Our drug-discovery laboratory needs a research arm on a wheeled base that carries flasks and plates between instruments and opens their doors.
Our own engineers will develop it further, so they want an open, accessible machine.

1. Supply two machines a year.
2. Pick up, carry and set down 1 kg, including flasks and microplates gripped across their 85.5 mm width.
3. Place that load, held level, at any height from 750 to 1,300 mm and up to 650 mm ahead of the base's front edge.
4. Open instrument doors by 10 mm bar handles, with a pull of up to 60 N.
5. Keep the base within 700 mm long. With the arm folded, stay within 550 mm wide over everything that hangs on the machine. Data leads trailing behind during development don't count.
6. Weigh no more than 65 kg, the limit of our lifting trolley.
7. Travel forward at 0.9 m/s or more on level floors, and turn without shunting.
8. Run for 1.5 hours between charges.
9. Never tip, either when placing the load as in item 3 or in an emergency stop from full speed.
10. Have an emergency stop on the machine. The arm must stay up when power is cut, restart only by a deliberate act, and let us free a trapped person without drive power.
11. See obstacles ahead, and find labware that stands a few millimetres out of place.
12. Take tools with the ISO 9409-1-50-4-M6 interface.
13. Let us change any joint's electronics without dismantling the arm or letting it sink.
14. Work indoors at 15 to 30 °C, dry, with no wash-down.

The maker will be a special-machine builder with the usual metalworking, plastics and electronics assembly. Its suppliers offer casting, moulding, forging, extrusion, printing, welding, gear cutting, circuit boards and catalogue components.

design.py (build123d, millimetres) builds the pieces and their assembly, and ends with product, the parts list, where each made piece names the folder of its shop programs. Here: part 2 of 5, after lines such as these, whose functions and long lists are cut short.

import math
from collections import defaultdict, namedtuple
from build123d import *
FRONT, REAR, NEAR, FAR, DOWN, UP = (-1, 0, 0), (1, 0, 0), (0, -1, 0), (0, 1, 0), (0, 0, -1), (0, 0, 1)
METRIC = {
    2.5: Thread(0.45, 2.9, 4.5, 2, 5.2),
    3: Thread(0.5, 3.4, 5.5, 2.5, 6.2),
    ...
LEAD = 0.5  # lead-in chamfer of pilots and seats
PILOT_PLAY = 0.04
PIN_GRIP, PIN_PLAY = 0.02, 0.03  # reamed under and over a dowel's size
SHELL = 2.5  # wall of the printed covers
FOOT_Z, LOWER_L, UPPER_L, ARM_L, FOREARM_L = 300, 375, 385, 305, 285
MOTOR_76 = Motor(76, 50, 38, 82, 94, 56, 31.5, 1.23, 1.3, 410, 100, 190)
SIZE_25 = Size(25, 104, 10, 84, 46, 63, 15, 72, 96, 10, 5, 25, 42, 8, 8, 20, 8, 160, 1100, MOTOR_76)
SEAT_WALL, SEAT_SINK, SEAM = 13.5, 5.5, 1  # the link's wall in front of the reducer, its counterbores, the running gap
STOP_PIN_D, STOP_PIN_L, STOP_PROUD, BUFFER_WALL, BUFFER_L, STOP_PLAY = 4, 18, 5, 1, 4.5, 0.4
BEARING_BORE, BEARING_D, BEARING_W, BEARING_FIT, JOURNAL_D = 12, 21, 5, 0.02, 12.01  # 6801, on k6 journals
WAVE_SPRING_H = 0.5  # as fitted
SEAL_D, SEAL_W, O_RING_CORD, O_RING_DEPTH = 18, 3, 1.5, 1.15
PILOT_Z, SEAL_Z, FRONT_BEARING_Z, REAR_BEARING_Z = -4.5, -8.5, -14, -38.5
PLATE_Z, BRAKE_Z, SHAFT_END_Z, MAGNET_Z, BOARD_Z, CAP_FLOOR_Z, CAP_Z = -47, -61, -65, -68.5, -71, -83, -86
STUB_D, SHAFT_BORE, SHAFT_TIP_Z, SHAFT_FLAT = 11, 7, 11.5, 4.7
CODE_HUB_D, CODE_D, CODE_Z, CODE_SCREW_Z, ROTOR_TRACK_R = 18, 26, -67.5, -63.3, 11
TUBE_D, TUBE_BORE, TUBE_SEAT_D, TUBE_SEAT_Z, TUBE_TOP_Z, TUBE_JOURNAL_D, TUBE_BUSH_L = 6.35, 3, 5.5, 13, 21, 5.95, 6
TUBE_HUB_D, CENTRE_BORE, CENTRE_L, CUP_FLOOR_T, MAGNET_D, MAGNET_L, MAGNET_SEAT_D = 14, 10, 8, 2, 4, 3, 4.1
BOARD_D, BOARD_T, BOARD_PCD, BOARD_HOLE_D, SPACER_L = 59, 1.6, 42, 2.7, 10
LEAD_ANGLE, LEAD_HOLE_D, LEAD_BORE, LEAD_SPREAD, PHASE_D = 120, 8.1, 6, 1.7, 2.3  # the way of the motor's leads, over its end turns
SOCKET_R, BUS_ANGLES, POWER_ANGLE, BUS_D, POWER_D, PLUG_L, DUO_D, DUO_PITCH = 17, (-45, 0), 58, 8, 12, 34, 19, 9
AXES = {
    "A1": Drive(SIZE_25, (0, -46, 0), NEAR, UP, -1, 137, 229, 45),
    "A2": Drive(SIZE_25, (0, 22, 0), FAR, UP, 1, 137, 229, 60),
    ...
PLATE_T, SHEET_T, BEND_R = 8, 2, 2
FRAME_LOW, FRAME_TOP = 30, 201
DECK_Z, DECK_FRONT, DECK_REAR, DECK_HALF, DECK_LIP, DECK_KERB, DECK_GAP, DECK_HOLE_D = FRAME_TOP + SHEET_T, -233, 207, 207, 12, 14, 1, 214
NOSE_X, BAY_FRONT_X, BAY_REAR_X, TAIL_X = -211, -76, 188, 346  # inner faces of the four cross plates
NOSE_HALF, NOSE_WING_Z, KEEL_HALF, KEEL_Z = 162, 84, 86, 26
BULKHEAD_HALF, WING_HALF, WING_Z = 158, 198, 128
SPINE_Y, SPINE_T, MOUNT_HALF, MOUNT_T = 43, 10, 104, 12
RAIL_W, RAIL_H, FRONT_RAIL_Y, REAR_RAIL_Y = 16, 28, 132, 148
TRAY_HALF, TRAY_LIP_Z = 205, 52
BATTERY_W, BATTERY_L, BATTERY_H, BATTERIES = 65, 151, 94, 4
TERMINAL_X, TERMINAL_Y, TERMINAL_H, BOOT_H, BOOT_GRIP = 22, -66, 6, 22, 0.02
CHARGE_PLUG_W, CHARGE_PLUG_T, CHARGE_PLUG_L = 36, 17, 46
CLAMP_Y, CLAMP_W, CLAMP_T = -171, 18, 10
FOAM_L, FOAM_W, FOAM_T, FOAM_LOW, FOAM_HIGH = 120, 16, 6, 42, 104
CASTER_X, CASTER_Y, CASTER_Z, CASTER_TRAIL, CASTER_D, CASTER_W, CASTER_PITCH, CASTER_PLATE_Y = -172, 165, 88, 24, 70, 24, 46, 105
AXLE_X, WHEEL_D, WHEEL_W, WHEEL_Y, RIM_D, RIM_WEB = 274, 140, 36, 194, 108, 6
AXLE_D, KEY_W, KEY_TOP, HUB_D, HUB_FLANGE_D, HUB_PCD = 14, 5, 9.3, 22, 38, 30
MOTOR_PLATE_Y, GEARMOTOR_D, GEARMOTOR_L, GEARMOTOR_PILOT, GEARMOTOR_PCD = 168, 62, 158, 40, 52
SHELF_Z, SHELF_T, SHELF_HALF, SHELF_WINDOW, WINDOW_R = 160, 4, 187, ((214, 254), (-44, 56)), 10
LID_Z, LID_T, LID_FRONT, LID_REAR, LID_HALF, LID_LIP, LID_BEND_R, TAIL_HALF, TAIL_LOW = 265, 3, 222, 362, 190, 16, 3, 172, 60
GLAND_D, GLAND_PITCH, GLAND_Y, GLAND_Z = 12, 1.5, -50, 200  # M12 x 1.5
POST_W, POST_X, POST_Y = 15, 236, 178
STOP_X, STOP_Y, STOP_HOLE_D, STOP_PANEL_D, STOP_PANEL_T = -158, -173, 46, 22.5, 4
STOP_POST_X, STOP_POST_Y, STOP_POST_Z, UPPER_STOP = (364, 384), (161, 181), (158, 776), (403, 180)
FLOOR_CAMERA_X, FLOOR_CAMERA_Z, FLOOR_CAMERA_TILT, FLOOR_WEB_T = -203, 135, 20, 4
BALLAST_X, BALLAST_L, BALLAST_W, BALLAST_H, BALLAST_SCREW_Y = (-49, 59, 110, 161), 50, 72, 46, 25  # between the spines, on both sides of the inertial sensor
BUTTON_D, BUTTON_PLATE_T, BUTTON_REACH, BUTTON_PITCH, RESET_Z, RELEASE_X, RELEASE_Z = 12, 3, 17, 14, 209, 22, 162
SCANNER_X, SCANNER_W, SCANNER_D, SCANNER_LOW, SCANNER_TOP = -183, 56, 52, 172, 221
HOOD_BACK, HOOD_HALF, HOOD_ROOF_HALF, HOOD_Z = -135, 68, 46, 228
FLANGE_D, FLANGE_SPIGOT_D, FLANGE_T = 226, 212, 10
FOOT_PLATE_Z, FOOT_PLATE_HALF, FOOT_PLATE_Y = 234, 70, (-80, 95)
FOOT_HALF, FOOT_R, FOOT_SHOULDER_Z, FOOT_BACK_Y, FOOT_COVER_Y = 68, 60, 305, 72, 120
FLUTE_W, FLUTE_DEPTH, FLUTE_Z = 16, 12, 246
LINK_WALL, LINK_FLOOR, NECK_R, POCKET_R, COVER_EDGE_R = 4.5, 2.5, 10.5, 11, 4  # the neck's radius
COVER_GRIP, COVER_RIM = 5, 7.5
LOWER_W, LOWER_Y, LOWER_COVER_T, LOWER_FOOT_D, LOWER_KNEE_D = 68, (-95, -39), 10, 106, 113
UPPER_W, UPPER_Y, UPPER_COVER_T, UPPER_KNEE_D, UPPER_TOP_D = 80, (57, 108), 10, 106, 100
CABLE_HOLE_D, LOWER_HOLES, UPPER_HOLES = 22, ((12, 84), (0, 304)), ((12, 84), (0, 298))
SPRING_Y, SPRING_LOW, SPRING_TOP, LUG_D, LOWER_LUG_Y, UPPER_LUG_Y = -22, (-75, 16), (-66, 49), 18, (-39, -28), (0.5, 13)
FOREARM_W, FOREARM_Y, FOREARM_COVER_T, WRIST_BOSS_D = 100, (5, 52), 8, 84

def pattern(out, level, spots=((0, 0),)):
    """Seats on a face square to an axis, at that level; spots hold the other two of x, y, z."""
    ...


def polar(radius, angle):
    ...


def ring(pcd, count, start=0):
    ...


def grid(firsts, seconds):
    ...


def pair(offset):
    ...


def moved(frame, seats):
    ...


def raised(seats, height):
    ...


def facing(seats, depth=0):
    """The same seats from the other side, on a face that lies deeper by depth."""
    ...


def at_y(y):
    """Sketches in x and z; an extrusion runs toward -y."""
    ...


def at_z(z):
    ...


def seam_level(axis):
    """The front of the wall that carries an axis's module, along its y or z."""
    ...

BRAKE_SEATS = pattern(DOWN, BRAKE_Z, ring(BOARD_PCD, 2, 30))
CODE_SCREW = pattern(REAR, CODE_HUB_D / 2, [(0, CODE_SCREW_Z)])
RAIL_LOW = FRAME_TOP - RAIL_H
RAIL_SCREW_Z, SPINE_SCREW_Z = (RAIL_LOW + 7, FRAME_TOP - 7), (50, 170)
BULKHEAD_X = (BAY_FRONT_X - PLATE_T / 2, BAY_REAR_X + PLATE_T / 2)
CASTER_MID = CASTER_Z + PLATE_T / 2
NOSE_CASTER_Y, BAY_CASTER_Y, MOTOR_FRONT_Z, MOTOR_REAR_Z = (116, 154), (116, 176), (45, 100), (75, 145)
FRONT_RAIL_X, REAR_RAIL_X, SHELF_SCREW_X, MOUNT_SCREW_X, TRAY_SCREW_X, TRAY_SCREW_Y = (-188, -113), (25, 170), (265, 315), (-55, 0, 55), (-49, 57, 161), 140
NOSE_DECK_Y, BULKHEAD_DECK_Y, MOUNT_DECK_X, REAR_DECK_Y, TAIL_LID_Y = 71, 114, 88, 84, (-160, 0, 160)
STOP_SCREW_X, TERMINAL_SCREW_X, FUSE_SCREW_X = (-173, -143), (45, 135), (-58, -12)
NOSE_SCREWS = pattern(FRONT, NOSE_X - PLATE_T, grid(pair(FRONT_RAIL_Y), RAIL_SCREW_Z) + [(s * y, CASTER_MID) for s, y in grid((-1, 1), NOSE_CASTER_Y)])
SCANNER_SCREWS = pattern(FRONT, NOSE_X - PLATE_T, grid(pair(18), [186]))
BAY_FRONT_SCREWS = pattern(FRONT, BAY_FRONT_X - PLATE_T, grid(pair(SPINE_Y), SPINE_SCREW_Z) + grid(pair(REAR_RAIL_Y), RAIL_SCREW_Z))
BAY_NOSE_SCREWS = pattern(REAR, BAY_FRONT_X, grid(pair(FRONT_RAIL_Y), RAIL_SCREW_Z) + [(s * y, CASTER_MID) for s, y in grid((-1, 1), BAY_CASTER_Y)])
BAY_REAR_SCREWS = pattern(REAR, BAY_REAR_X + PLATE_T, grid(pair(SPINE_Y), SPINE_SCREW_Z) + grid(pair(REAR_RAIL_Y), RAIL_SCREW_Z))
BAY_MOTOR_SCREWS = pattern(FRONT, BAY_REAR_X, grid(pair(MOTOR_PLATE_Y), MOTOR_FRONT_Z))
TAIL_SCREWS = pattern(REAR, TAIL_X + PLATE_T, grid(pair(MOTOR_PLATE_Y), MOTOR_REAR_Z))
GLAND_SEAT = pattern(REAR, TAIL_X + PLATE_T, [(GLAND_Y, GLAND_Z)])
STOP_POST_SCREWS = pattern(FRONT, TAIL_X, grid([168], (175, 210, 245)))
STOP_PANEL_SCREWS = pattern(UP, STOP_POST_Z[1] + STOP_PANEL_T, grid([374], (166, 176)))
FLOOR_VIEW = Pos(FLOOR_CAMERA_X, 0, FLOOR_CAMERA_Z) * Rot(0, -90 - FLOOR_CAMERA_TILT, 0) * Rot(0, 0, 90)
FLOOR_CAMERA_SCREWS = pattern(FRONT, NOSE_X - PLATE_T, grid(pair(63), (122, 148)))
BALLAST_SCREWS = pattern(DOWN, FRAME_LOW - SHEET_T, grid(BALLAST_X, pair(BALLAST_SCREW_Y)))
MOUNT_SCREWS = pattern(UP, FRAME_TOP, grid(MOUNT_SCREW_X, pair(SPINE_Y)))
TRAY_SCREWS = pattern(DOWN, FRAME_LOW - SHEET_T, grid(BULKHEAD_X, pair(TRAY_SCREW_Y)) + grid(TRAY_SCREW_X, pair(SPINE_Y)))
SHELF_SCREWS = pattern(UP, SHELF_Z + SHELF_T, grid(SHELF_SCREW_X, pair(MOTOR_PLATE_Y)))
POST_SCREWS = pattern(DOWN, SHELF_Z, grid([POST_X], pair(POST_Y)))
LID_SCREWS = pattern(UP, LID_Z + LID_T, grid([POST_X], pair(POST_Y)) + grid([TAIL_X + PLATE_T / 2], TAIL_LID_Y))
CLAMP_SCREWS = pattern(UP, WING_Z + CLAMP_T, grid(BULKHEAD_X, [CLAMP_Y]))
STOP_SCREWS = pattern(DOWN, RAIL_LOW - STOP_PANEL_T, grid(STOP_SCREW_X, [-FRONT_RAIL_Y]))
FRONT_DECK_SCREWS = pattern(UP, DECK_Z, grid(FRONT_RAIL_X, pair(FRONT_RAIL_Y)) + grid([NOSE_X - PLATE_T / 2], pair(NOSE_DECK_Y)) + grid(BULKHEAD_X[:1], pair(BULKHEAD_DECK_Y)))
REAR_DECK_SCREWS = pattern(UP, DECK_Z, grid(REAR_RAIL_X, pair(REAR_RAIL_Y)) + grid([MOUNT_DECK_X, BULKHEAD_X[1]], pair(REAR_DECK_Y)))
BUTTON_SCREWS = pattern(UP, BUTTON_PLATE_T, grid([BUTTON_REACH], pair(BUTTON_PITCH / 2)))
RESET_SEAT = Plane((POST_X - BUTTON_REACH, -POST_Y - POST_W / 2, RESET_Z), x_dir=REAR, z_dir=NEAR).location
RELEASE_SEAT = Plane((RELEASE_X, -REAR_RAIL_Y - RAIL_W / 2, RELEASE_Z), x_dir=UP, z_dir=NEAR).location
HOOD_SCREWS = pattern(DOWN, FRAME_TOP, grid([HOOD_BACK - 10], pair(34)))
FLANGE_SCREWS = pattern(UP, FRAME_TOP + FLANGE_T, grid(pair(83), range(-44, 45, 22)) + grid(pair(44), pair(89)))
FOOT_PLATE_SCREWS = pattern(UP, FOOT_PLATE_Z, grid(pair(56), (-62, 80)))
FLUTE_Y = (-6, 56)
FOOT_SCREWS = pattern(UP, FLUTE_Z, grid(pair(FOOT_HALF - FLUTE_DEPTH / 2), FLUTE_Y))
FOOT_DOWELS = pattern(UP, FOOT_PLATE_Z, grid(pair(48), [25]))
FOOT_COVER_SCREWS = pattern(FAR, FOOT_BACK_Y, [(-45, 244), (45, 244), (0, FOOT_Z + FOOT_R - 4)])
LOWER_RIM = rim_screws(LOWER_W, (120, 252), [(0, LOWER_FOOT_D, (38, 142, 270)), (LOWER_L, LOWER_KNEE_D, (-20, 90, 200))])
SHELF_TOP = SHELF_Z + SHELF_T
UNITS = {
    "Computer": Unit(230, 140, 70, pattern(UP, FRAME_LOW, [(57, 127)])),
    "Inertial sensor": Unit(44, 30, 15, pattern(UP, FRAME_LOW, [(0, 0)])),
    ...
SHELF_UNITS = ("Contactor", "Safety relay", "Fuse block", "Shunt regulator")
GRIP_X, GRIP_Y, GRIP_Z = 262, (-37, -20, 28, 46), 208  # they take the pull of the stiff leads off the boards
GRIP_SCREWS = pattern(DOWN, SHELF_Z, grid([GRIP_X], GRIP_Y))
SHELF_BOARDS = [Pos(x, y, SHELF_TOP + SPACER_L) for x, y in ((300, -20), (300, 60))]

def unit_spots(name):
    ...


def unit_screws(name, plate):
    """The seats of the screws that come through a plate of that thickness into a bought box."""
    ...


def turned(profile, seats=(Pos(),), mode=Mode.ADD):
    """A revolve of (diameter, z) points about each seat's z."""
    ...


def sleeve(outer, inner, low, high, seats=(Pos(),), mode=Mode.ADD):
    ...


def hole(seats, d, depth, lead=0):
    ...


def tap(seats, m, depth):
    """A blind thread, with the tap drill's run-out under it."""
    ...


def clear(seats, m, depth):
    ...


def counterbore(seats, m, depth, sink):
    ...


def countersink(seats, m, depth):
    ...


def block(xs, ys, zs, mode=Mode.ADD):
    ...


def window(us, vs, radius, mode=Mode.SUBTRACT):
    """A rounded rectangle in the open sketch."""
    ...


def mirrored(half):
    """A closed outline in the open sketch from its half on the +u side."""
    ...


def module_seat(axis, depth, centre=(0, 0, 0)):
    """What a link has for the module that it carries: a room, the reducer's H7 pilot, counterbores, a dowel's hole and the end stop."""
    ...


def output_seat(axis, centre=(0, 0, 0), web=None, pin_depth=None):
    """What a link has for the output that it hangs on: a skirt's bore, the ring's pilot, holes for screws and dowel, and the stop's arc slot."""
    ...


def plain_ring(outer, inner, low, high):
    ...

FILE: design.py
def brake(motor):
    """Coil body, armature and counter plate, round the friction disc."""
    with BuildPart() as body:
        turned([(18, PLATE_Z), (motor.brake_d, PLATE_Z), (motor.brake_d, BRAKE_Z), (13, BRAKE_Z), (13, PLATE_Z - 6.2), (18, PLATE_Z - 6.2), (18, PLATE_Z - 3.7),
                (37, PLATE_Z - 3.7), (37, PLATE_Z - 1.5), (18, PLATE_Z - 1.5)])
        clear(pattern(DOWN, BRAKE_Z, ring(BOARD_PCD, 3, 60)) + BRAKE_SEATS, 2.5, PLATE_Z - BRAKE_Z)
        if motor.lead_r < motor.brake_d / 2:  # a notch for the motor's leads
            with BuildSketch(at_z(BRAKE_Z)):
                with Locations(Rot(0, 0, LEAD_ANGLE) * Pos(motor.lead_r + LEAD_BORE / 2, 0)):
                    SlotOverall(2 * LEAD_BORE, LEAD_BORE)
            extrude(amount=PLATE_Z - BRAKE_Z, mode=Mode.SUBTRACT)
    return body.part


def make_brake_disc():
    with BuildPart() as disc:
        turned([(0, PLATE_Z - 0.5), (17, PLATE_Z - 0.5), (17, PLATE_Z - 1.6), (36, PLATE_Z - 1.6), (36, PLATE_Z - 3.6), (17, PLATE_Z - 3.6), (17, PLATE_Z - 6), (0, PLATE_Z - 6)])
        with BuildSketch(at_z(BRAKE_Z)):
            Circle(STUB_D / 2)
            with Locations((SHAFT_FLAT + 0.02, 0)):
                Rectangle(STUB_D, STUB_D, align=(Align.MIN, Align.CENTER), mode=Mode.SUBTRACT)
        extrude(amount=PLATE_Z - BRAKE_Z, mode=Mode.SUBTRACT)
    return disc.part


def make_code_wheel():
    """A reflective disc on a hub, which stops on the shaft's end and so sets the gap to the reader on the board."""
    front = BRAKE_Z - 0.4
    with BuildPart() as wheel:
        turned([(STUB_D, front), (CODE_HUB_D, front), (CODE_HUB_D, CODE_Z + 0.5), (CODE_D, CODE_Z + 0.5), (CODE_D, CODE_Z), (8, CODE_Z), (8, SHAFT_END_Z), (STUB_D, SHAFT_END_Z)])
        hole(CODE_SCREW, 2.5, CODE_HUB_D / 2)
    return wheel.part


def make_output_magnet():
    """Solid, and magnetised across its diameter: about 65 mT at the sensor's die, 2 behind its face."""
    return plain_ring(MAGNET_D, 0, MAGNET_Z, MAGNET_Z + MAGNET_L)


def make_bearing_inner_ring():
    return plain_ring(14.9, BEARING_BORE, 0, BEARING_W)


def make_bearing_outer_ring():
    return plain_ring(BEARING_D, 15.3, 0, BEARING_W)


def make_wave_spring():
    """One open turn of 0.2 strip in three waves, wound oversize so that it clings in its bore."""
    return plain_ring(BEARING_D + 0.3, BEARING_D - 3.6, 0, WAVE_SPRING_H)


def make_lip_seal():
    with BuildPart() as seal:
        turned([(SEAL_D, 0), (SEAL_D, SEAL_W), (SEAL_D - 2, SEAL_W), (SEAL_D - 2, 1), (BEARING_BORE + 2, 1), (BEARING_BORE + 1, SEAL_W - 0.5), (BEARING_BORE, SEAL_W - 0.5), (BEARING_BORE, 1.5), (BEARING_BORE + 1.5, 0)])
    return seal.part


def make_lead_bush():
    return plain_ring(LEAD_HOLE_D - 0.1, LEAD_BORE, PLATE_Z, REAR_BEARING_Z)


def make_board_spacer():
    return plain_ring(5, 2.7, 0, SPACER_L)


def make_tube_bush():
    """Steadies the output tube in the rotor shaft, and keeps the reducer's grease from brake and board. Pressed in, it leaves 0.06 of play."""
    return plain_ring(SHAFT_BORE + 0.04, TUBE_JOURNAL_D + 0.1, SHAFT_END_Z, SHAFT_END_Z + TUBE_BUSH_L)


def make_stop_buffer():
    return plain_ring(STOP_PIN_D + 2 * BUFFER_WALL, STOP_PIN_D, 0, BUFFER_L)


def socket(d):
    """A keyed round panel socket, threaded on both sides of its collar."""
    with BuildPart() as body:
        turned([(0, CAP_Z - CAP_FLOOR_Z), (d, CAP_Z - CAP_FLOOR_Z), (d, 0), (d + 3, 0), (d + 3, 3), (d, 3), (d, 10), (d - 2.5, 10), (d - 2.5, 5), (0, 5)])
    return body.part


def plug_nut(d):
    return [(0, 10), (d, 10), (d, 4), (d + 2.5, 4), (d + 2.5, 13), (d + 1, 13), (d + 1, 15)]


def make_bus_plug():
    with BuildPart() as body:
        turned([*plug_nut(BUS_D), (BUS_D + 2, 16), (BUS_D + 2, 26), (BUS_D - 1, PLUG_L), (0, PLUG_L)])
    return body.part


def make_power_plug():
    """Has a gland each for the cable that comes and the one that goes on; they meet in its screw terminals."""
    shoulder = PLUG_L - 4
    with BuildPart() as body:
        turned([*plug_nut(POWER_D), (DUO_D, 17), (DUO_D, shoulder - 1), (DUO_D - 1, shoulder), (0, shoulder)])
        sleeve(DUO_PITCH - 0.5, 0, shoulder, PLUG_L, [Pos(x, 0) for x in pair(DUO_PITCH / 2)])
    return body.part


# ---------------------------------------------------------------- standard parts
def hex_socket(top, key, depth):
    with BuildSketch(at_z(top)) as recess:
        RegularPolygon(key / 2, 6, major_radius=False)
    extrude(recess.sketch, -depth, mode=Mode.SUBTRACT)


def shank(m, length):
    return [(0, -length), (0.77 * m, -length), (m, 0.12 * m - length)]


def cap_screw(m, length):
    head = METRIC[m].head
    with BuildPart() as screw:
        turned([*shank(m, length), (m, 0), (head, 0), (head, 0.9 * m), (head - 0.16 * m, m), (0, m)])
        hex_socket(m, METRIC[m].key, 0.55 * m)
    return screw.part


def button_screw(m, length):
    with BuildPart() as screw:
        turned([*shank(m, length), (m, 0), (1.9 * m, 0), (1.9 * m, 0.1 * m), (1.5 * m, 0.35 * m), (0.85 * m, 0.55 * m), (0, 0.55 * m)])
        hex_socket(0.55 * m, 0.62 * m, 0.35 * m)
    return screw.part


def countersunk_screw(m, length):
    with BuildPart() as screw:
        turned([*shank(m, length), (m, -0.62 * m), (2.24 * m, 0), (0, 0)])
        hex_socket(0, 0.62 * m, 0.4 * m)
    return screw.part


def set_screw(m, length):
    with BuildPart() as screw:
        turned([*shank(m, length), (m, 0), (0, 0)])
        hex_socket(0, m / 2, 0.45 * m)
    return screw.part


def tapping_screw(d, length):
    with BuildPart() as screw:
        turned([(0, -length), (0.6, -length), (d, 0.8 * d - length), (d, 0), (1.9 * d, 0), (1.9 * d, 0.48 * d), (1.25 * d, 0.83 * d), (0, 0.83 * d)])
    return screw.part


def dowel(d, length):
    with BuildPart() as pin:
        turned([(0, 0), (0.8 * d, 0), (d, 0.1 * d), (d, length - 0.1 * d), (0.8 * d, length), (0, length)])
    return pin.part


# ---------------------------------------------------------------- base frame
def make_front_plate():
    with BuildPart() as plate:
        with BuildSketch(Plane.YZ.offset(NOSE_X - PLATE_T)):
            mirrored([(KEEL_HALF - 14, KEEL_Z), (KEEL_HALF, KEEL_Z + 14), (KEEL_HALF, NOSE_WING_Z), (NOSE_HALF, NOSE_WING_Z), (NOSE_HALF, FRAME_TOP)])
            window(pair(54), (42, 168), 26)
            for side in (-1, 1):
                window((side * 72, side * 122), (106, 168), 8)
                window((side * 136, side * 150), (106, 168), 6)
        extrude(amount=PLATE_T)
        clear(NOSE_SCREWS + SCANNER_SCREWS + FLOOR_CAMERA_SCREWS, 4, PLATE_T)
        tap(pattern(UP, FRAME_TOP, grid([NOSE_X - PLATE_T / 2], pair(NOSE_DECK_Y))), 4, 10)
    return plate.part


def make_floor_camera_mount():
    """A slanted web behind the front plate's window, between two feet on the plate's back."""
    with BuildPart() as mount:
        with BuildSketch(Plane(FLOOR_VIEW)):
            Rectangle(104, 26)
        extrude(amount=-FLOOR_WEB_T)
        for side in (-1, 1):
            block((NOSE_X, NOSE_X + 17), (side * 50, side * 71), (115, 155))
        clear(unit_screws("Floor camera", FLOOR_WEB_T), 4, FLOOR_WEB_T)
        hole([FLOOR_VIEW], 16, FLOOR_WEB_T)  # for the camera's lead
        tap(raised(FLOOR_CAMERA_SCREWS, -PLATE_T), 4, 10)
    return mount.part


def bulkhead(x, deck_y, screws, sunk_screws, notched):
    """A cross plate at one end of the battery bay; its low wings carry the battery clamp."""
    with BuildPart() as plate:
        with BuildSketch(Plane.YZ.offset(x - PLATE_T / 2)):
            notch = [(MOUNT_HALF + 0.5, FRAME_TOP), (MOUNT_HALF + 0.5, FRAME_TOP - MOUNT_T - 0.5)] if notched else []
            mirrored([(WING_HALF, FRAME_LOW), (WING_HALF, WING_Z), (BULKHEAD_HALF, WING_Z), (BULKHEAD_HALF, FRAME_TOP), *notch])
            window(pair(30), (50, 170), 10)
            for side in (-1, 1):
                window((side * 60, side * 140), (112, 168), 10)
                window((side * 60, side * 152), (50, 80), 10)
        extrude(amount=PLATE_T)
        clear(screws, 4, PLATE_T)
        countersink(sunk_screws, 4, PLATE_T)
        tap(pattern(UP, FRAME_TOP, grid([x], pair(deck_y))) + pattern(DOWN, FRAME_LOW, grid([x], pair(TRAY_SCREW_Y))), 4, 10)
        tap(pattern(UP, WING_Z, [(x, CLAMP_Y)]), 4, 12)
    return plate.part


def make_front_bulkhead():
    return bulkhead(BULKHEAD_X[0], BULKHEAD_DECK_Y, BAY_FRONT_SCREWS, BAY_NOSE_SCREWS, notched=True)


def make_rear_bulkhead():
    return bulkhead(BULKHEAD_X[1], REAR_DECK_Y, BAY_REAR_SCREWS, BAY_MOTOR_SCREWS, notched=False)


def make_spine():
    """One of the two beams under the foot"""
    top = FRAME_TOP - MOUNT_T
    with BuildPart() as plate:
        with BuildSketch(at_y(SPINE_T / 2)):
            Polygon((BAY_FRONT_X, FRAME_LOW), (BAY_REAR_X, FRAME_LOW), (BAY_REAR_X, top), (BAY_FRONT_X, top), align=None)
            window((-56, 46), (52, 162), 20)
            window((68, 170), (52, 162), 20)
        extrude(amount=SPINE_T)
        tap(pattern(FRONT, BAY_FRONT_X, grid([0], SPINE_SCREW_Z)) + pattern(REAR, BAY_REAR_X, grid([0], SPINE_SCREW_Z)) + pattern(DOWN, FRAME_LOW, grid(TRAY_SCREW_X, [0])), 4, 10)
        tap(pattern(UP, top, grid(MOUNT_SCREW_X, [0])), 5, 12)
    return plate.part


def make_mount_plate():
    """Takes the foot's screws and spreads them over both beams"""
    with BuildPart() as plate:
        with BuildSketch(at_z(FRAME_TOP)):
            RectangleRounded(2 * MOUNT_HALF, 2 * MOUNT_HALF, 8)
            window(pair(62), pair(26), 14)
        extrude(amount=-MOUNT_T)
        countersink(MOUNT_SCREWS, 5, MOUNT_T)
        hole(raised(FLANGE_SCREWS, -FLANGE_T), 5, MOUNT_T)
        hole(raised(FOOT_PLATE_SCREWS, FRAME_TOP - FOOT_PLATE_Z), 8, MOUNT_T)
        hole(pattern(UP, FRAME_TOP, grid([MOUNT_DECK_X], pair(REAR_DECK_Y))), 4, MOUNT_T)
    return plate.part


def rail(start, end, deck_x, under_x, side_seats=()):
    with BuildPart() as bar:
        block((start, end), pair(RAIL_W / 2), (RAIL_LOW, FRAME_TOP))
        tap(pattern(FRONT, start, grid([0], RAIL_SCREW_Z)) + pattern(REAR, end, grid([0], RAIL_SCREW_Z)), 4, 10)
        tap(pattern(UP, FRAME_TOP, grid(deck_x, [0])) + pattern(DOWN, RAIL_LOW, grid(under_x, [0])), 4, 10)
        if side_seats:
            tap(side_seats, 4, 8)
    return bar.part


def make_front_rail():
    return rail(NOSE_X, BAY_FRONT_X - PLATE_T, FRONT_RAIL_X, STOP_SCREW_X)


def make_rear_rail():
    return rail(BAY_FRONT_X, BAY_REAR_X, REAR_RAIL_X, TERMINAL_SCREW_X + FUSE_SCREW_X, moved(Pos(0, REAR_RAIL_Y, 0) * RELEASE_SEAT, raised(BUTTON_SCREWS, -BUTTON_PLATE_T)))


def caster_seats():
    return pattern(DOWN, 0, grid(pair(CASTER_PITCH / 2), pair(CASTER_PITCH / 2)))


def make_caster_plate():
    """Drawn for the near side about its middle plane; the far one is the same plate turned over."""
    back = BAY_FRONT_X - PLATE_T
    with BuildPart() as plate:
        with BuildSketch(at_z(-PLATE_T / 2)):
            Polygon((NOSE_X, -CASTER_PLATE_Y), (NOSE_X, 8 - WING_HALF), (NOSE_X + 8, -WING_HALF), (back, -WING_HALF), (back, -CASTER_PLATE_Y), align=None)
        extrude(amount=PLATE_T)
        tap(pattern(FRONT, NOSE_X, [(-y, 0) for y in NOSE_CASTER_Y]) + pattern(REAR, back, [(-y, 0) for y in BAY_CASTER_Y]), 4, 10)
        hole(moved(Pos(CASTER_X, -CASTER_Y, -PLATE_T / 2), caster_seats()), 5, PLATE_T)
        clear(moved(Pos(0, 0, -CASTER_MID), unit_screws("Breaker", PLATE_T) + unit_screws("Battery plug", PLATE_T)), 4, PLATE_T)
    return plate.part


def make_motor_plate():
    front, axle = BAY_REAR_X + PLATE_T, (AXLE_X, WHEEL_D / 2)
    with BuildPart() as plate:
        with BuildSketch(at_y(PLATE_T / 2)):
            Polygon((front, FRAME_LOW), (TAIL_X - 30, FRAME_LOW), (TAIL_X, TAIL_LOW), (TAIL_X, SHELF_Z), (front, SHELF_Z), align=None)
            window((front + 20, TAIL_X - 22), (114, 140), 10)
            window((front - 12, front + 5), (WING_Z - 5, WING_Z + CLAMP_T + 10), 4)  # clears the battery clamp
            with Locations(axle):
                Circle((GEARMOTOR_PILOT + 0.3) / 2, mode=Mode.SUBTRACT)
        extrude(amount=PLATE_T)
        clear(pattern(FAR, PLATE_T / 2, [(axle[0] + u, axle[1] + v) for u, v in ring(GEARMOTOR_PCD, 4, 45)]), 5, PLATE_T)
        tap(pattern(FRONT, front, grid([0], MOTOR_FRONT_Z)) + pattern(REAR, TAIL_X, grid([0], MOTOR_REAR_Z)) + pattern(UP, SHELF_Z, grid(SHELF_SCREW_X, [0])), 4, 10)
    return plate.part


def make_rear_plate():
    with BuildPart() as plate:
        with BuildSketch(Plane.YZ.offset(TAIL_X)):
            mirrored([(TAIL_HALF + 3, TAIL_LOW), (TAIL_HALF + 3, LID_Z)])
            for side, post in ((-1, GLAND_Y - 18), (1, 9)):
                window((side * 9, side * 154), (TAIL_LOW + 16, SHELF_Z - 8), 10)
                window((post, side * 154), (SHELF_Z + 10, LID_Z - 40), 10)
        extrude(amount=PLATE_T)
        hole(GLAND_SEAT, GLAND_D, PLATE_T)
        clear(TAIL_SCREWS + STOP_POST_SCREWS + unit_screws("Wireless router", PLATE_T), 4, PLATE_T)
        tap(pattern(UP, LID_Z, grid([TAIL_X + PLATE_T / 2], TAIL_LID_Y)), 4, 10)
    return plate.part


def make_stop_post():
    """Carries the upper stop button; its foot reaches under the lid's edge to the rear plate."""
    with BuildPart() as post:
        block(STOP_POST_X, STOP_POST_Y, STOP_POST_Z)
        block((TAIL_X + PLATE_T, STOP_POST_X[0]), STOP_POST_Y, (STOP_POST_Z[0], LID_Z - 1))
        tap(raised(STOP_POST_SCREWS, -PLATE_T), 4, 13)
        tap(raised(STOP_PANEL_SCREWS, -STOP_PANEL_T), 4, 10)
    return post.part


def make_stop_panel():
    x, y = UPPER_STOP
    with BuildPart() as plate:
        with BuildSketch(at_z(STOP_POST_Z[1])):
            window((STOP_POST_X[0], x + 21), (y - 22, y + 22), 4, Mode.ADD)
        extrude(amount=STOP_PANEL_T)
        hole(pattern(UP, STOP_POST_Z[1] + STOP_PANEL_T, [UPPER_STOP]), STOP_PANEL_D, STOP_PANEL_T)
        clear(STOP_PANEL_SCREWS, 4, STOP_PANEL_T)
    return plate.part


def shelf_board_seats():
    return [board * seat for board in SHELF_BOARDS for seat in pattern(UP, BOARD_T, ring(BOARD_PCD, 3, 60))]


def make_shelf():
    with BuildPart() as plate:
        with BuildSketch(at_z(SHELF_Z)):
            window((BAY_REAR_X + PLATE_T + 6, TAIL_X - 5), pair(SHELF_HALF), 4, Mode.ADD)
            window(*SHELF_WINDOW, WINDOW_R)
        extrude(amount=SHELF_T)
        clear(SHELF_SCREWS + POST_SCREWS + GRIP_SCREWS + [seat for name in SHELF_UNITS for seat in unit_screws(name, SHELF_T)], 4, SHELF_T)
        hole(raised(shelf_board_seats(), -BOARD_T - SPACER_L), 2.5, SHELF_T)
    return plate.part


def make_lid_post():
    height = LID_Z - SHELF_TOP
    with BuildPart() as post:
        block(pair(POST_W / 2), pair(POST_W / 2), (0, height))
        tap(pattern(DOWN, 0) + pattern(UP, height), 4, 10)
        tap(moved(Pos(-POST_X, POST_Y, -SHELF_TOP) * RESET_SEAT, raised(BUTTON_SCREWS, -BUTTON_PLATE_T)), 4, 8)
    return post.part


def flange(start, end, rise, thickness=SHEET_T, radius=BEND_R):
    """A bent edge along start to end, where the flat ends on its underside; the flange lies to the right, and rises (or drops) by rise from that side."""
    along = Vector(end) - Vector(start)
    centre, reach = thickness + radius if rise > 0 else -radius, radius + thickness
    with BuildSketch(Plane(start, x_dir=along.cross(Vector(UP)), z_dir=-along)) as section:
        with Locations((0, centre)):
            Circle(reach)
            Circle(radius, mode=Mode.SUBTRACT)
            Rectangle(reach, reach, align=(Align.MIN, Align.MAX if rise > 0 else Align.MIN), mode=Mode.INTERSECT)
        with Locations((radius + thickness / 2, (centre + rise) / 2)):
            Rectangle(thickness, abs(rise - centre))
    extrude(section.sketch, along.length, dir=along.normalized())


LID_FLAT_X = LID_FRONT + LID_T + LID_BEND_R
LID_EDGES = [((LID_FLAT_X, LID_HALF, LID_Z), (LID_FLAT_X, -LID_HALF, LID_Z), LID_T - LID_LIP)]


def make_lid():
    with BuildPart() as lid:
        block((LID_FLAT_X, LID_REAR), pair(LID_HALF), (LID_Z, LID_Z + LID_T))
        fillet(lid.edges().filter_by(Axis.Z).group_by(Axis.X)[-1], 2)
        flange(*LID_EDGES[0], LID_T, LID_BEND_R)
        clear(LID_SCREWS + unit_screws("Motion controller", LID_T) + unit_screws("Converter", LID_T), 4, LID_T)
    return lid.part


BEND_OUT = BEND_R + SHEET_T
DECK_FLAT, TRAY_FLAT, RELIEF = DECK_HALF - BEND_OUT, TRAY_HALF - BEND_OUT, 2
# (start, end, rise) of each bent edge
FRONT_DECK_EDGES = [
    ((DECK_FRONT + BEND_OUT + RELIEF, -DECK_FLAT, FRAME_TOP), (-DECK_GAP / 2, -DECK_FLAT, FRAME_TOP), SHEET_T - DECK_LIP),
    ((-DECK_GAP / 2, DECK_FLAT, FRAME_TOP), (DECK_FRONT + BEND_OUT + RELIEF, DECK_FLAT, FRAME_TOP), SHEET_T - DECK_LIP),
    ((DECK_FRONT + BEND_OUT, DECK_FLAT - RELIEF, FRAME_TOP), (DECK_FRONT + BEND_OUT, RELIEF - DECK_FLAT, FRAME_TOP), SHEET_T - DECK_LIP),
]
REAR_DECK_EDGES = [
    ((DECK_GAP / 2, -DECK_FLAT, FRAME_TOP), (DECK_REAR - BEND_OUT - RELIEF, -DECK_FLAT, FRAME_TOP), SHEET_T - DECK_LIP),
    ((DECK_REAR - BEND_OUT - RELIEF, DECK_FLAT, FRAME_TOP), (DECK_GAP / 2, DECK_FLAT, FRAME_TOP), SHEET_T - DECK_LIP),
    ((DECK_REAR - BEND_OUT, RELIEF - DECK_FLAT, FRAME_TOP), (DECK_REAR - BEND_OUT, DECK_FLAT - RELIEF, FRAME_TOP), SHEET_T + DECK_KERB),
]
TRAY_X, TRAY_Z = (BAY_FRONT_X - PLATE_T - 4, BAY_REAR_X + PLATE_T + 2), FRAME_LOW - SHEET_T
TRAY_EDGES = [
    ((TRAY_X[0], -TRAY_FLAT, TRAY_Z), (TRAY_X[1], -TRAY_FLAT, TRAY_Z), TRAY_LIP_Z - TRAY_Z),
    ((TRAY_X[1], TRAY_FLAT, TRAY_Z), (TRAY_X[0], TRAY_FLAT, TRAY_Z), TRAY_LIP_Z - TRAY_Z),
]


def deck(seam, end, edges):
    """Half of the deck, from the seam to its end, with a relief between each two flanges."""
    inward = math.copysign(RELIEF, seam - end)
    with BuildSketch(at_z(FRAME_TOP)) as flat:
        Polygon((seam, -DECK_FLAT), (seam, DECK_FLAT), (end + inward, DECK_FLAT), (end + inward, DECK_FLAT - RELIEF), (end, DECK_FLAT - RELIEF),
                (end, RELIEF - DECK_FLAT), (end + inward, RELIEF - DECK_FLAT), (end + inward, -DECK_FLAT), align=None)
        Circle(DECK_HOLE_D / 2, mode=Mode.SUBTRACT)
    extrude(flat.sketch, SHEET_T, dir=UP)
    for edge in edges:
        flange(*edge)


def make_front_deck():
    with BuildPart() as sheet:
        deck(-DECK_GAP / 2, DECK_FRONT + BEND_OUT, FRONT_DECK_EDGES)
        hole(pattern(UP, DECK_Z, [(STOP_X, STOP_Y)]), STOP_HOLE_D, SHEET_T)
        hole(pattern(UP, DECK_Z, [(SCANNER_X, 0)]), SCANNER_D + 2, SHEET_T)
        clear(FRONT_DECK_SCREWS, 4, SHEET_T)
        clear(HOOD_SCREWS, 3, SHEET_T)
    return sheet.part


def make_rear_deck():
    with BuildPart() as sheet:
        deck(DECK_GAP / 2, DECK_REAR - BEND_OUT, REAR_DECK_EDGES)
        clear(REAR_DECK_SCREWS, 4, SHEET_T)
    return sheet.part

def make_battery_tray():
    with BuildPart() as tray:
        block(TRAY_X, pair(TRAY_FLAT), (TRAY_Z, FRAME_LOW))
        for edge in TRAY_EDGES:
            flange(*edge)
        clear(TRAY_SCREWS + BALLAST_SCREWS + unit_screws("Computer", SHEET_T) + unit_screws("Inertial sensor", SHEET_T), 4, SHEET_T)
    return tray.part


def make_ballast_block():
    """Makes up for the low weight of the lithium batteries."""
    with BuildPart() as ballast:
        block(pair(BALLAST_L / 2), pair(BALLAST_W / 2), (0, BALLAST_H))
        tap(pattern(DOWN, 0, grid([0], pair(BALLAST_SCREW_Y))), 4, 10)
    return ballast.part


def make_battery_clamp():
    """Of phenolic laminate, because it passes close to the terminals."""
    with BuildPart() as bar:
        with BuildSketch(at_z(WING_Z)):
            window((BULKHEAD_X[0] - 7, BULKHEAD_X[1] + 7), (CLAMP_Y - CLAMP_W / 2, CLAMP_Y + CLAMP_W / 2), 3, Mode.ADD)
        extrude(amount=CLAMP_T)
        clear(CLAMP_SCREWS, 4, CLAMP_T)
    return bar.part


def make_battery_pad():
    """6 mm of soft open-cell foam, which takes 8 kPa when squeezed to 4: each pad steadies the batteries with 15 N, and lets a hand lift them out."""
    with BuildPart() as pad:
        with BuildSketch():
            RectangleRounded(FOAM_L, FOAM_W, 2)
        extrude(amount=FOAM_T)
    return pad.part


def make_stop_bracket():
    with BuildPart() as plate:
        with BuildSketch(at_z(RAIL_LOW)):
            window((STOP_X - 24, STOP_X + 24), (STOP_Y - 21, RAIL_W / 2 - FRONT_RAIL_Y), 4, Mode.ADD)
        extrude(amount=-STOP_PANEL_T)
        hole(pattern(UP, RAIL_LOW, [(STOP_X, STOP_Y)]), STOP_PANEL_D, STOP_PANEL_T)
        clear(STOP_SCREWS, 4, STOP_PANEL_T)
    return plate.part


def make_button_plate():
    with BuildPart() as plate:
        with BuildSketch():
            window((-10.5, BUTTON_REACH + POST_W / 2), pair(12), 3, Mode.ADD)
        extrude(amount=BUTTON_PLATE_T)
        hole(pattern(UP, BUTTON_PLATE_T), BUTTON_D + 0.2, BUTTON_PLATE_T)
        clear(BUTTON_SCREWS, 4, BUTTON_PLATE_T)
    return plate.part


def make_scanner_hood():
    """A sloping roof over the scanner, open to the front and both sides at the height of its beam."""
    beam_low, beam_high = DECK_Z + 4, SCANNER_TOP + 1
    with BuildPart() as hood:
        for z, half, front in ((DECK_Z, HOOD_HALF, DECK_FRONT + 1), (beam_low - 1, HOOD_HALF, DECK_FRONT + 1), (HOOD_Z, HOOD_ROOF_HALF, DECK_FRONT + 4)):
            with BuildSketch(at_z(z)) as section:
                Polygon((front, -half), (HOOD_BACK, -half), (HOOD_BACK, half), (front, half), align=None)
                fillet(section.vertices().group_by(Axis.X)[0], half - 2 if z == HOOD_Z else half - 14)
        loft(ruled=True)
        with BuildSketch(at_y(HOOD_HALF)):
            window((DECK_FRONT - 20, HOOD_BACK - 20), (beam_low, beam_high), 7, Mode.ADD)
        extrude(amount=2 * HOOD_HALF, mode=Mode.SUBTRACT)
        hole(pattern(DOWN, DECK_Z, [(SCANNER_X, 0)]), SCANNER_D + 4, beam_high - DECK_Z)
        hole(raised(HOOD_SCREWS, -SHEET_T), 2.3, 10)
    return hood.part


# ---------------------------------------------------------------- wheels, along z outward from the tyre's middle
WEB_Z = 4  # the outer face of the rim's web
HUB_Z, AXLE_SHOULDER_Z = WEB_Z + 6, -14


def make_wheel_rim():
    half, inner = WHEEL_W / 2, RIM_D - 8
    with BuildPart() as rim:
        turned([(HUB_D + PILOT_PLAY, WEB_Z - RIM_WEB), (inner - 8, WEB_Z - RIM_WEB), (inner, WEB_Z - RIM_WEB - 4), (inner, -half), (RIM_D - 2 * LEAD, -half), (RIM_D, LEAD - half),
                (RIM_D, half), (inner, half), (inner, WEB_Z + 4), (inner - 8, WEB_Z), (HUB_D + 2 * LEAD, WEB_Z), (HUB_D + PILOT_PLAY, WEB_Z - LEAD)])
        hole(pattern(UP, WEB_Z, ring(HUB_PCD, 4, 45)), 4, RIM_WEB)
    return rim.part


def make_wheel_hub():
    """Bore and keyway for a shaft of 14 with a DIN 6885 key."""
    bore = AXLE_D + PIN_PLAY
    with BuildPart() as hub:
        turned([(bore + 2 * LEAD, AXLE_SHOULDER_Z), (HUB_D - 2 * LEAD, AXLE_SHOULDER_Z), (HUB_D, AXLE_SHOULDER_Z + LEAD), (HUB_D, WEB_Z), (HUB_FLANGE_D, WEB_Z),
                (HUB_FLANGE_D, HUB_Z - LEAD), (HUB_FLANGE_D - 2 * LEAD, HUB_Z), (bore, HUB_Z), (bore, AXLE_SHOULDER_Z + LEAD)])
        block((0, KEY_TOP), pair(KEY_W / 2), (AXLE_SHOULDER_Z, HUB_Z), Mode.SUBTRACT)
        clear(pattern(UP, HUB_Z, ring(HUB_PCD, 4, 45)), 4, HUB_Z - WEB_Z)
    return hub.part


def make_tyre():
    with BuildPart() as tyre:
        sleeve(WHEEL_D, RIM_D + 0.1, -WHEEL_W / 2, WHEEL_W / 2)
        fillet(tyre.edges().filter_by(GeomType.CIRCLE).group_by(SortBy.RADIUS)[-1], 6)
    return tyre.part


GEARMOTOR_FACE = MOTOR_PLATE_Y - PLATE_T / 2 - WHEEL_Y


def make_wheel_gearmotor():
    """Gearhead, motor, brake and encoder in one line."""
    face, end = GEARMOTOR_FACE, GEARMOTOR_FACE - GEARMOTOR_L
    with BuildPart() as case:
        turned([(18.2, face + 5), (GEARMOTOR_PILOT, face + 5), (GEARMOTOR_PILOT, face), (GEARMOTOR_D, face), (GEARMOTOR_D, face - 55), (57, face - 55), (57, end + 34), (50, end + 34),
                (50, end), (0, end), (0, face - 20.2), (18.2, face - 20.2)])
        hole(pattern(UP, face, ring(GEARMOTOR_PCD, 4, 45)), 5, 11)
    return case.part


def make_wheel_shaft():
    with BuildPart() as shaft:
        turned([(0, GEARMOTOR_FACE - 20), (18, GEARMOTOR_FACE - 20), (18, AXLE_SHOULDER_Z), (AXLE_D, AXLE_SHOULDER_Z), (AXLE_D, HUB_Z - 1), (AXLE_D - 1, HUB_Z - 0.5), (0, HUB_Z - 0.5)])
        block((4, KEY_TOP - 0.3), pair(KEY_W / 2 - 0.02), (AXLE_SHOULDER_Z + 2, HUB_Z - 2))
        hole(pattern(UP, HUB_Z - 0.5), 5, 13)
    return shaft.part


def make_axle_washer():
    return plain_ring(20, 5.3, 0, 2)


# ---------------------------------------------------------------- casters, down from the plate that they hang on
CASTER_AXLE = (CASTER_TRAIL, 0, CASTER_D / 2 - CASTER_Z)


def make_caster_top():
    with BuildPart() as top:
        with BuildSketch():
            RectangleRounded(CASTER_PITCH + 14, CASTER_PITCH + 14, 6)
        extrude(amount=-2.5)
        turned([(0, -2.5), (44, -2.5), (44, -8), (12, -8), (12, -12.2), (20, -12.2), (20, -14), (0, -14)])
        clear(raised(caster_seats(), 2.5), 5, 2.5)
    return top.part


def make_caster_fork():
    half, (x, _, z) = CASTER_W / 2 + 1, CASTER_AXLE
    with BuildPart() as fork:
        with BuildSketch(at_y(half + 2.5)):
            Polygon((-22, -8.1), (-22, -14), (x - 7.5, z - 5), (x + 9, z), (25, -8.1), align=None)
            with Locations((x, z)):
                Circle(9.2)
        extrude(amount=2 * half + 5)
        block((-30, 60), pair(half), (-12.1, -CASTER_Z), Mode.SUBTRACT)
        sleeve(46, 0, -12.1, -8.1)
        hole(pattern(UP, -8.1), 12.1, 4)
        turned([(0, -half - 5), (11, -half - 5), (11, -half), (8, -half), (8, half), (11, half), (11, half + 5), (0, half + 5)], pattern(FAR, 0, [(x, z)]))
    return fork.part


def make_caster_wheel():
    half = CASTER_W / 2
    with BuildPart() as wheel:
        turned([(8.1, -half - 0.9), (18, -half - 0.9), (18, 3 - half), (46, 3 - half), (48, -half), (CASTER_D, -half), (CASTER_D, half), (48, half), (46, half - 3), (18, half - 3), (18, half + 0.9), (8.1, half + 0.9)])
        fillet(wheel.edges().filter_by(GeomType.CIRCLE).group_by(SortBy.RADIUS)[-1], 6)
    return wheel.part


# ---------------------------------------------------------------- bought electrics of the base
def make_battery():
    with BuildPart() as battery:
        with BuildSketch():
            RectangleRounded(BATTERY_W, BATTERY_L, 3)
        extrude(amount=BATTERY_H)
        fillet(battery.edges().group_by(Axis.Z)[0], 2)
        for x in pair(TERMINAL_X):
            block((x - 3, x + 3), (TERMINAL_Y - 4, TERMINAL_Y + 4), (BATTERY_H, BATTERY_H + TERMINAL_H))
    return battery.part


def make_terminal_boot():
    with BuildPart() as boot:
        with BuildSketch():
            RectangleRounded(17, 18, 4)
        extrude(amount=BOOT_H)
        fillet(boot.edges().group_by(Axis.Z)[-1], 3)
        block(pair(3 - BOOT_GRIP), pair(4 - BOOT_GRIP), (0, TERMINAL_H), Mode.SUBTRACT)
    return boot.part


def charging_plug(halves):
    """Hangs down from its lead; each half has a waist to grip."""
    with BuildPart() as body:
        with BuildSketch():
            RectangleRounded(CHARGE_PLUG_W, CHARGE_PLUG_T, 3)
        extrude(amount=-halves * CHARGE_PLUG_L)
        with BuildSketch(Plane.XZ):
            with Locations(*grid(pair(CHARGE_PLUG_W / 2 + 7), [-(k + 0.5) * CHARGE_PLUG_L for k in range(halves)])):
                Circle(9)
        extrude(amount=CHARGE_PLUG_T, both=True, mode=Mode.SUBTRACT)
    return body.part


def make_charging_plug():
    return charging_plug(1)


def make_battery_coupling():
    return charging_plug(2)


def unit(name):
    length, width, height, _ = UNITS[name]
    with BuildPart() as box:
        with BuildSketch():
            RectangleRounded(length, width, 3)
        extrude(amount=height)
        if name == "Computer":
            with BuildSketch(at_z(height)):
                with GridLocations(12, 1, 18, 1):
                    Rectangle(7, width)
            extrude(amount=-12, mode=Mode.SUBTRACT)
        elif name == "Contactor":
            sleeve(2 * length, length - 6, 14, height, mode=Mode.SUBTRACT)
        else:
            chamfer(box.edges().group_by(Axis.Z)[-1], 1.5)
        hole(pattern(DOWN, 0, unit_spots(name)), 4, 11)
    return box.part


TERMINAL_STRIP_H, TERMINAL_STRIP_FOOT = 22, 4


def make_terminal_strip():
    middle = sum(TERMINAL_SCREW_X) / 2
    with BuildPart() as strip:
        block((TERMINAL_SCREW_X[0] - 8, TERMINAL_SCREW_X[1] + 8), pair(12), (RAIL_LOW - TERMINAL_STRIP_FOOT, RAIL_LOW))
        with Locations(*[(middle + 13 * k, -10, RAIL_LOW - TERMINAL_STRIP_H / 2) for k in (-2.5, -1.5, -0.5, 0.5, 1.5, 2.5)]):
            Box(11, 44, TERMINAL_STRIP_H)
        clear(pattern(UP, RAIL_LOW, grid(TERMINAL_SCREW_X, [0])), 4, TERMINAL_STRIP_FOOT)
    return strip.part


def make_battery_fuse():
    """A covered holder, on a foot like the terminal strip's"""
    first, second = FUSE_SCREW_X
    with BuildPart() as holder:
        block((first - 6, second + 6), pair(12), (RAIL_LOW - TERMINAL_STRIP_FOOT, RAIL_LOW))
        block((first + 7, second - 7), pair(12), (RAIL_LOW - 20, RAIL_LOW))
        clear(pattern(UP, RAIL_LOW, grid(FUSE_SCREW_X, [0])), 4, TERMINAL_STRIP_FOOT)
    return holder.part


def make_push_button():
    with BuildPart() as button:
        turned([(0, -12), (BUTTON_D, -12), (BUTTON_D, 0), (17, 0), (17, 5), (19, 5), (19, 8), (15, 9.5), (0, 10)])
    return button.part


def make_button_contact():
    with BuildPart() as contact:
        sleeve(16, 0, -22, 0)
        hole(pattern(UP, 0), BUTTON_D, 11)
    return contact.part


def make_stop_button():
    with BuildPart() as button:
        turned([(0, -16), (22, -16), (22, 0), (29, 0), (29, 8), (20, 10), (20, 16), (30, 16), (30, 23), (24, 26), (0, 27)])
    return button.part


def make_stop_contacts():
    with BuildPart() as contacts:
        with BuildSketch():
            RectangleRounded(44, 34, 3)
        extrude(amount=-46)
        hole(pattern(UP, 0), 22, 15)
    return contacts.part


def make_shelf_grommet():
    """A channel of rubber round the edge of the shelf's window"""
    def outline(grow, mode):
        window(*[(low - grow, high + grow) for low, high in SHELF_WINDOW], WINDOW_R + grow, mode)

    with BuildPart() as strip:
        for z, height, grow in ((SHELF_Z - 1.5, 1.5, 2), (SHELF_Z, SHELF_T, 0), (SHELF_TOP, 1.5, 2)):
            with BuildSketch(at_z(z)):
                outline(grow, Mode.ADD)
                outline(-1.5, Mode.SUBTRACT)
            extrude(amount=height)
    return strip.part


def make_cord_grip():
    height = GRIP_Z - SHELF_TOP
    with BuildPart() as grip:
        sleeve(9, 0, 0, height - 4)
        sleeve(13, 6.6, -3, 3, pattern(REAR, 0, [(0, height)]))
        hole(pattern(DOWN, 0), 4, 11)
    return grip.part


def make_cable_gland():
    with BuildPart() as gland:
        with BuildSketch():
            RegularPolygon(7.5, 6, major_radius=False)
        extrude(amount=3.5)
        turned([(0, -8), (GLAND_D, -8), (GLAND_D, 5.5), (16.8, 5.5), (16.8, 16), (15.9, 17), (GLAND_D, 22), (0, 22)])
        hole(pattern(UP, 22), 6.5, 30)
    return gland.part


def make_laser_scanner():
    with BuildPart() as scanner:
        block(pair(SCANNER_W / 2), pair(SCANNER_W / 2), (SCANNER_LOW, FRAME_TOP - 1))
        turned([(0, FRAME_TOP - 1), (SCANNER_D, FRAME_TOP - 1), (SCANNER_D, SCANNER_TOP - 2), (SCANNER_D - 4, SCANNER_TOP), (0, SCANNER_TOP)])
        hole(moved(Pos(-SCANNER_X, 0, 0), raised(SCANNER_SCREWS, -PLATE_T)), 4, 11)
    return scanner.part


# ---------------------------------------------------------------- foot
def make_foot_flange():
    """Its spigot passes through the deck onto the mount plate; its lip covers the deck's edge."""
    top, lip = FRAME_TOP + FLANGE_T, DECK_Z + 0.5
    with BuildPart() as disc:
        turned([(0, FRAME_TOP), (FLANGE_SPIGOT_D, FRAME_TOP), (FLANGE_SPIGOT_D, lip), (FLANGE_D, lip), (FLANGE_D, top - 2), (FLANGE_D - 4, top), (0, top)])
        counterbore(FLANGE_SCREWS, 5, FLANGE_T, 5.5)
        clear(raised(FOOT_PLATE_SCREWS, top - FOOT_PLATE_Z), 8, FLANGE_T)
    return disc.part


def make_foot_plate():
    low = FRAME_TOP + FLANGE_T
    with BuildPart() as plate:
        with BuildSketch(at_z(low)):
            window(pair(FOOT_PLATE_HALF), FOOT_PLATE_Y, 3, Mode.ADD)
        extrude(amount=FOOT_PLATE_Z - low)
        chamfer(plate.edges().group_by(Axis.Z)[-1], 1)
        with BuildSketch(at_z(low)):  # lightened from below
            window(pair(40), (-62, 78), POCKET_R, Mode.ADD)
        extrude(amount=15, mode=Mode.SUBTRACT)
        counterbore(FOOT_PLATE_SCREWS, 8, FOOT_PLATE_Z - low, 8.5)
        tap(raised(FOOT_SCREWS, FOOT_PLATE_Z - FLUTE_Z), 6, 15)
        hole(FOOT_DOWELS, 6 - PIN_GRIP, 10)
    return plate.part


def foot_outline(grow=0, low=FOOT_PLATE_Z):
    """The foot in the open sketch: a round top that runs out into the shoulders of a square block."""
    with Locations((0, FOOT_Z)):
        Circle(FOOT_R + grow)
    x, z = polar(FOOT_R + grow, math.degrees(math.atan2(FOOT_SHOULDER_Z - FOOT_Z, FOOT_HALF) + math.acos(FOOT_R / math.hypot(FOOT_HALF, FOOT_SHOULDER_Z - FOOT_Z))))
    mirrored([(FOOT_HALF + grow, low), (FOOT_HALF + grow, FOOT_SHOULDER_Z), (x, FOOT_Z + z)])


def make_foot_housing():
    front = seam_level("A1")
    with BuildPart() as housing:
        with BuildSketch(at_y(FOOT_BACK_Y)):
            foot_outline()
        extrude(amount=FOOT_BACK_Y - front)
        module_seat("A1", FOOT_BACK_Y - front - SEAT_WALL, (0, 0, FOOT_Z))
        for side in (-1, 1):  # flutes for the four screws
            with BuildSketch(Plane.YZ.offset(side * FOOT_HALF)):
                for y in FLUTE_Y:
                    window((y - FLUTE_W / 2, y + FLUTE_W / 2), (FLUTE_Z, FOOT_Z + FOOT_R), 3, Mode.ADD)
            extrude(amount=-side * FLUTE_DEPTH, mode=Mode.SUBTRACT)
        clear(FOOT_SCREWS, 6, FLUTE_Z - FOOT_PLATE_Z)
        hole(facing(FOOT_DOWELS), 6 + PIN_PLAY, 11, LEAD)
        tap(FOOT_COVER_SCREWS, 3, 8)
    return housing.part


def wells(seats, m, height, mode=Mode.ADD):
    """The pillars round a printed cover's sunken screws."""
    sleeve(METRIC[m].sink_d + 4, 0, 0, height, seats, mode)


def well_holes(seats, m, height, floor):
    counterbore(raised(seats, height), m, height, height - floor)


def make_foot_cover():
    depth = FOOT_COVER_Y - FOOT_BACK_Y
    with BuildPart() as cover:
        with BuildSketch(at_y(FOOT_COVER_Y)):
            foot_outline(1.5, FOOT_PLATE_Z + 0.5)
        extrude(amount=depth)
        with BuildSketch(at_y(FOOT_COVER_Y)):  # an apron behind the foot plate
            window(pair(FOOT_HALF + 1.5), (FRAME_TOP + FLANGE_T + 3, FOOT_PLATE_Z + 10), 3, Mode.ADD)
        extrude(amount=SHELL)
        with BuildPart(mode=Mode.SUBTRACT):
            with BuildSketch(at_y(FOOT_COVER_Y - SHELL)):
                foot_outline(1.5 - SHELL, FOOT_PLATE_Z + 0.5 + SHELL)
            extrude(amount=depth - SHELL)
            wells(FOOT_COVER_SCREWS, 3, depth, Mode.SUBTRACT)
        well_holes(FOOT_COVER_SCREWS, 3, depth, 4)
        hole(pattern(FAR, FOOT_COVER_Y, [(0, FOOT_Z + 8)]), 52, SHELL)
    return cover.part


# ---------------------------------------------------------------- column links and forearm: milled channels with screwed covers
def link_outline(length, width, first_d, second_d, inset=0):
    """Two drums joined by a bar, in the open sketch."""
    with BuildSketch() as outline:
        Circle(first_d / 2 - inset)
        with Locations((0, length)):
            Circle(second_d / 2 - inset)
        Rectangle(width - 2 * inset, length, align=(Align.CENTER, Align.MIN))
        if width < first_d and not inset:
            fillet([v for v in outline.vertices() if abs(abs(v.X) - width / 2) < 1e-3], NECK_R)
    add(outline.sketch)


def spring_lug(spot, ys, drum_d):
    """An ear that runs out tangent to its drum, tapped M6 for one end of the gas spring; gives its outline."""
    reach, angle = math.hypot(*spot), math.degrees(math.atan2(spot[1], spot[0]))
    spread = math.degrees(math.acos((drum_d - LUG_D) / 2 / reach))
    root = [polar(drum_d / 2, angle + side * spread) for side in (-1, 1)]
    tip = [Vector(spot) + Vector(polar(LUG_D / 2, angle + side * spread)) for side in (-1, 1)]
    with BuildSketch(at_y(ys[1])) as ear:
        Polygon(root[0], tip[0], tip[1], root[1], align=None)
        with Locations(spot):
            Circle(LUG_D / 2)
    extrude(ear.sketch, ys[1] - ys[0], dir=NEAR)
    hole(pattern(FAR, ys[1], [spot]), 6, ys[1] - ys[0])
    return ear.sketch


def rim_seats(out, level, rim):
    return pattern(out, level, [spot[:2] for spot in rim])


def link_cover(outline, rim, out, level, thickness):
    """A dished cover whose screws sit in notches of its rounded edge."""
    way = out[1]
    with BuildSketch(at_y(level)) as whole:
        link_outline(*outline)
    plate = extrude(whole.sketch, thickness, dir=out)
    fillet(plate.faces().sort_by(Axis((0, 0, 0), out))[-1].edges(), COVER_EDGE_R)
    with BuildSketch(at_y(level)) as dish:
        link_outline(*outline, COVER_RIM)
    extrude(dish.sketch, thickness - LINK_FLOOR, dir=out, mode=Mode.SUBTRACT)
    with BuildSketch(at_y(level + way * COVER_GRIP)) as notches:
        with Locations(*[Pos(x, z) * Rot(0, 0, angle) * Pos(4, 0) for x, z, angle in rim]):
            SlotCenterToCenter(8, METRIC[2.5].sink_d)
    extrude(notches.sketch, thickness, dir=out, mode=Mode.SUBTRACT)
    clear(rim_seats(out, level + way * COVER_GRIP, rim), 2.5, COVER_GRIP)


LOWER_OUTLINE = (LOWER_L, LOWER_W, LOWER_FOOT_D, LOWER_KNEE_D)
UPPER_OUTLINE = (UPPER_L, UPPER_W, UPPER_KNEE_D, UPPER_TOP_D)
FOREARM_OUTLINE = (FOREARM_L, FOREARM_W, FOREARM_W, FOREARM_W)


def make_lower_link():
    near, far = LOWER_Y
    web, inner = AXES["A1"].face[1] - SIZE_25.web, LOWER_W / 2 - LINK_WALL
    with BuildPart() as link:
        with BuildSketch(at_y(far)):
            link_outline(*LOWER_OUTLINE)
        extrude(amount=far - near)
        sleeve(LOWER_FOOT_D, 0, 0, seam_level("A1") - SEAM - far, pattern(FAR, far))
        sleeve(LOWER_KNEE_D, 0, 0, seam_level("A2") - far, pattern(FAR, far, [(0, LOWER_L)]))
        spring_lug(SPRING_LOW, LOWER_LUG_Y, LOWER_FOOT_D)
        with BuildSketch(at_y(web)):
            Circle(LOWER_FOOT_D / 2 - LINK_WALL)
            Rectangle(2 * inner, LOWER_L / 2, align=(Align.CENTER, Align.MIN))
        extrude(amount=web - near, mode=Mode.SUBTRACT)
        with BuildSketch(at_y(far - LINK_FLOOR)):
            window(pair(inner), (LOWER_FOOT_D / 2 + 2, LOWER_L - LOWER_KNEE_D / 2 - 1), POCKET_R, Mode.ADD)
        extrude(amount=far - LINK_FLOOR - near, mode=Mode.SUBTRACT)
        output_seat("A1")
        module_seat("A2", seam_level("A2") - SEAT_WALL - near, (0, 0, LOWER_L))
        hole(pattern(FAR, far, LOWER_HOLES[:1]), CABLE_HOLE_D, LINK_FLOOR)
        tap(rim_seats(NEAR, near, LOWER_RIM), 2.5, 6.5)
    return link.part


def make_lower_link_cover():
    outer = LOWER_Y[0] - LOWER_COVER_T
    with BuildPart() as cover:
        link_cover(LOWER_OUTLINE, LOWER_RIM, NEAR, LOWER_Y[0], LOWER_COVER_T)
        hole(pattern(NEAR, outer, [(0, LOWER_L)]), MOTOR_76.body_d + 1.5, LINK_FLOOR)
        hole(pattern(NEAR, outer, LOWER_HOLES[1:]), CABLE_HOLE_D, LINK_FLOOR)
    return cover.part
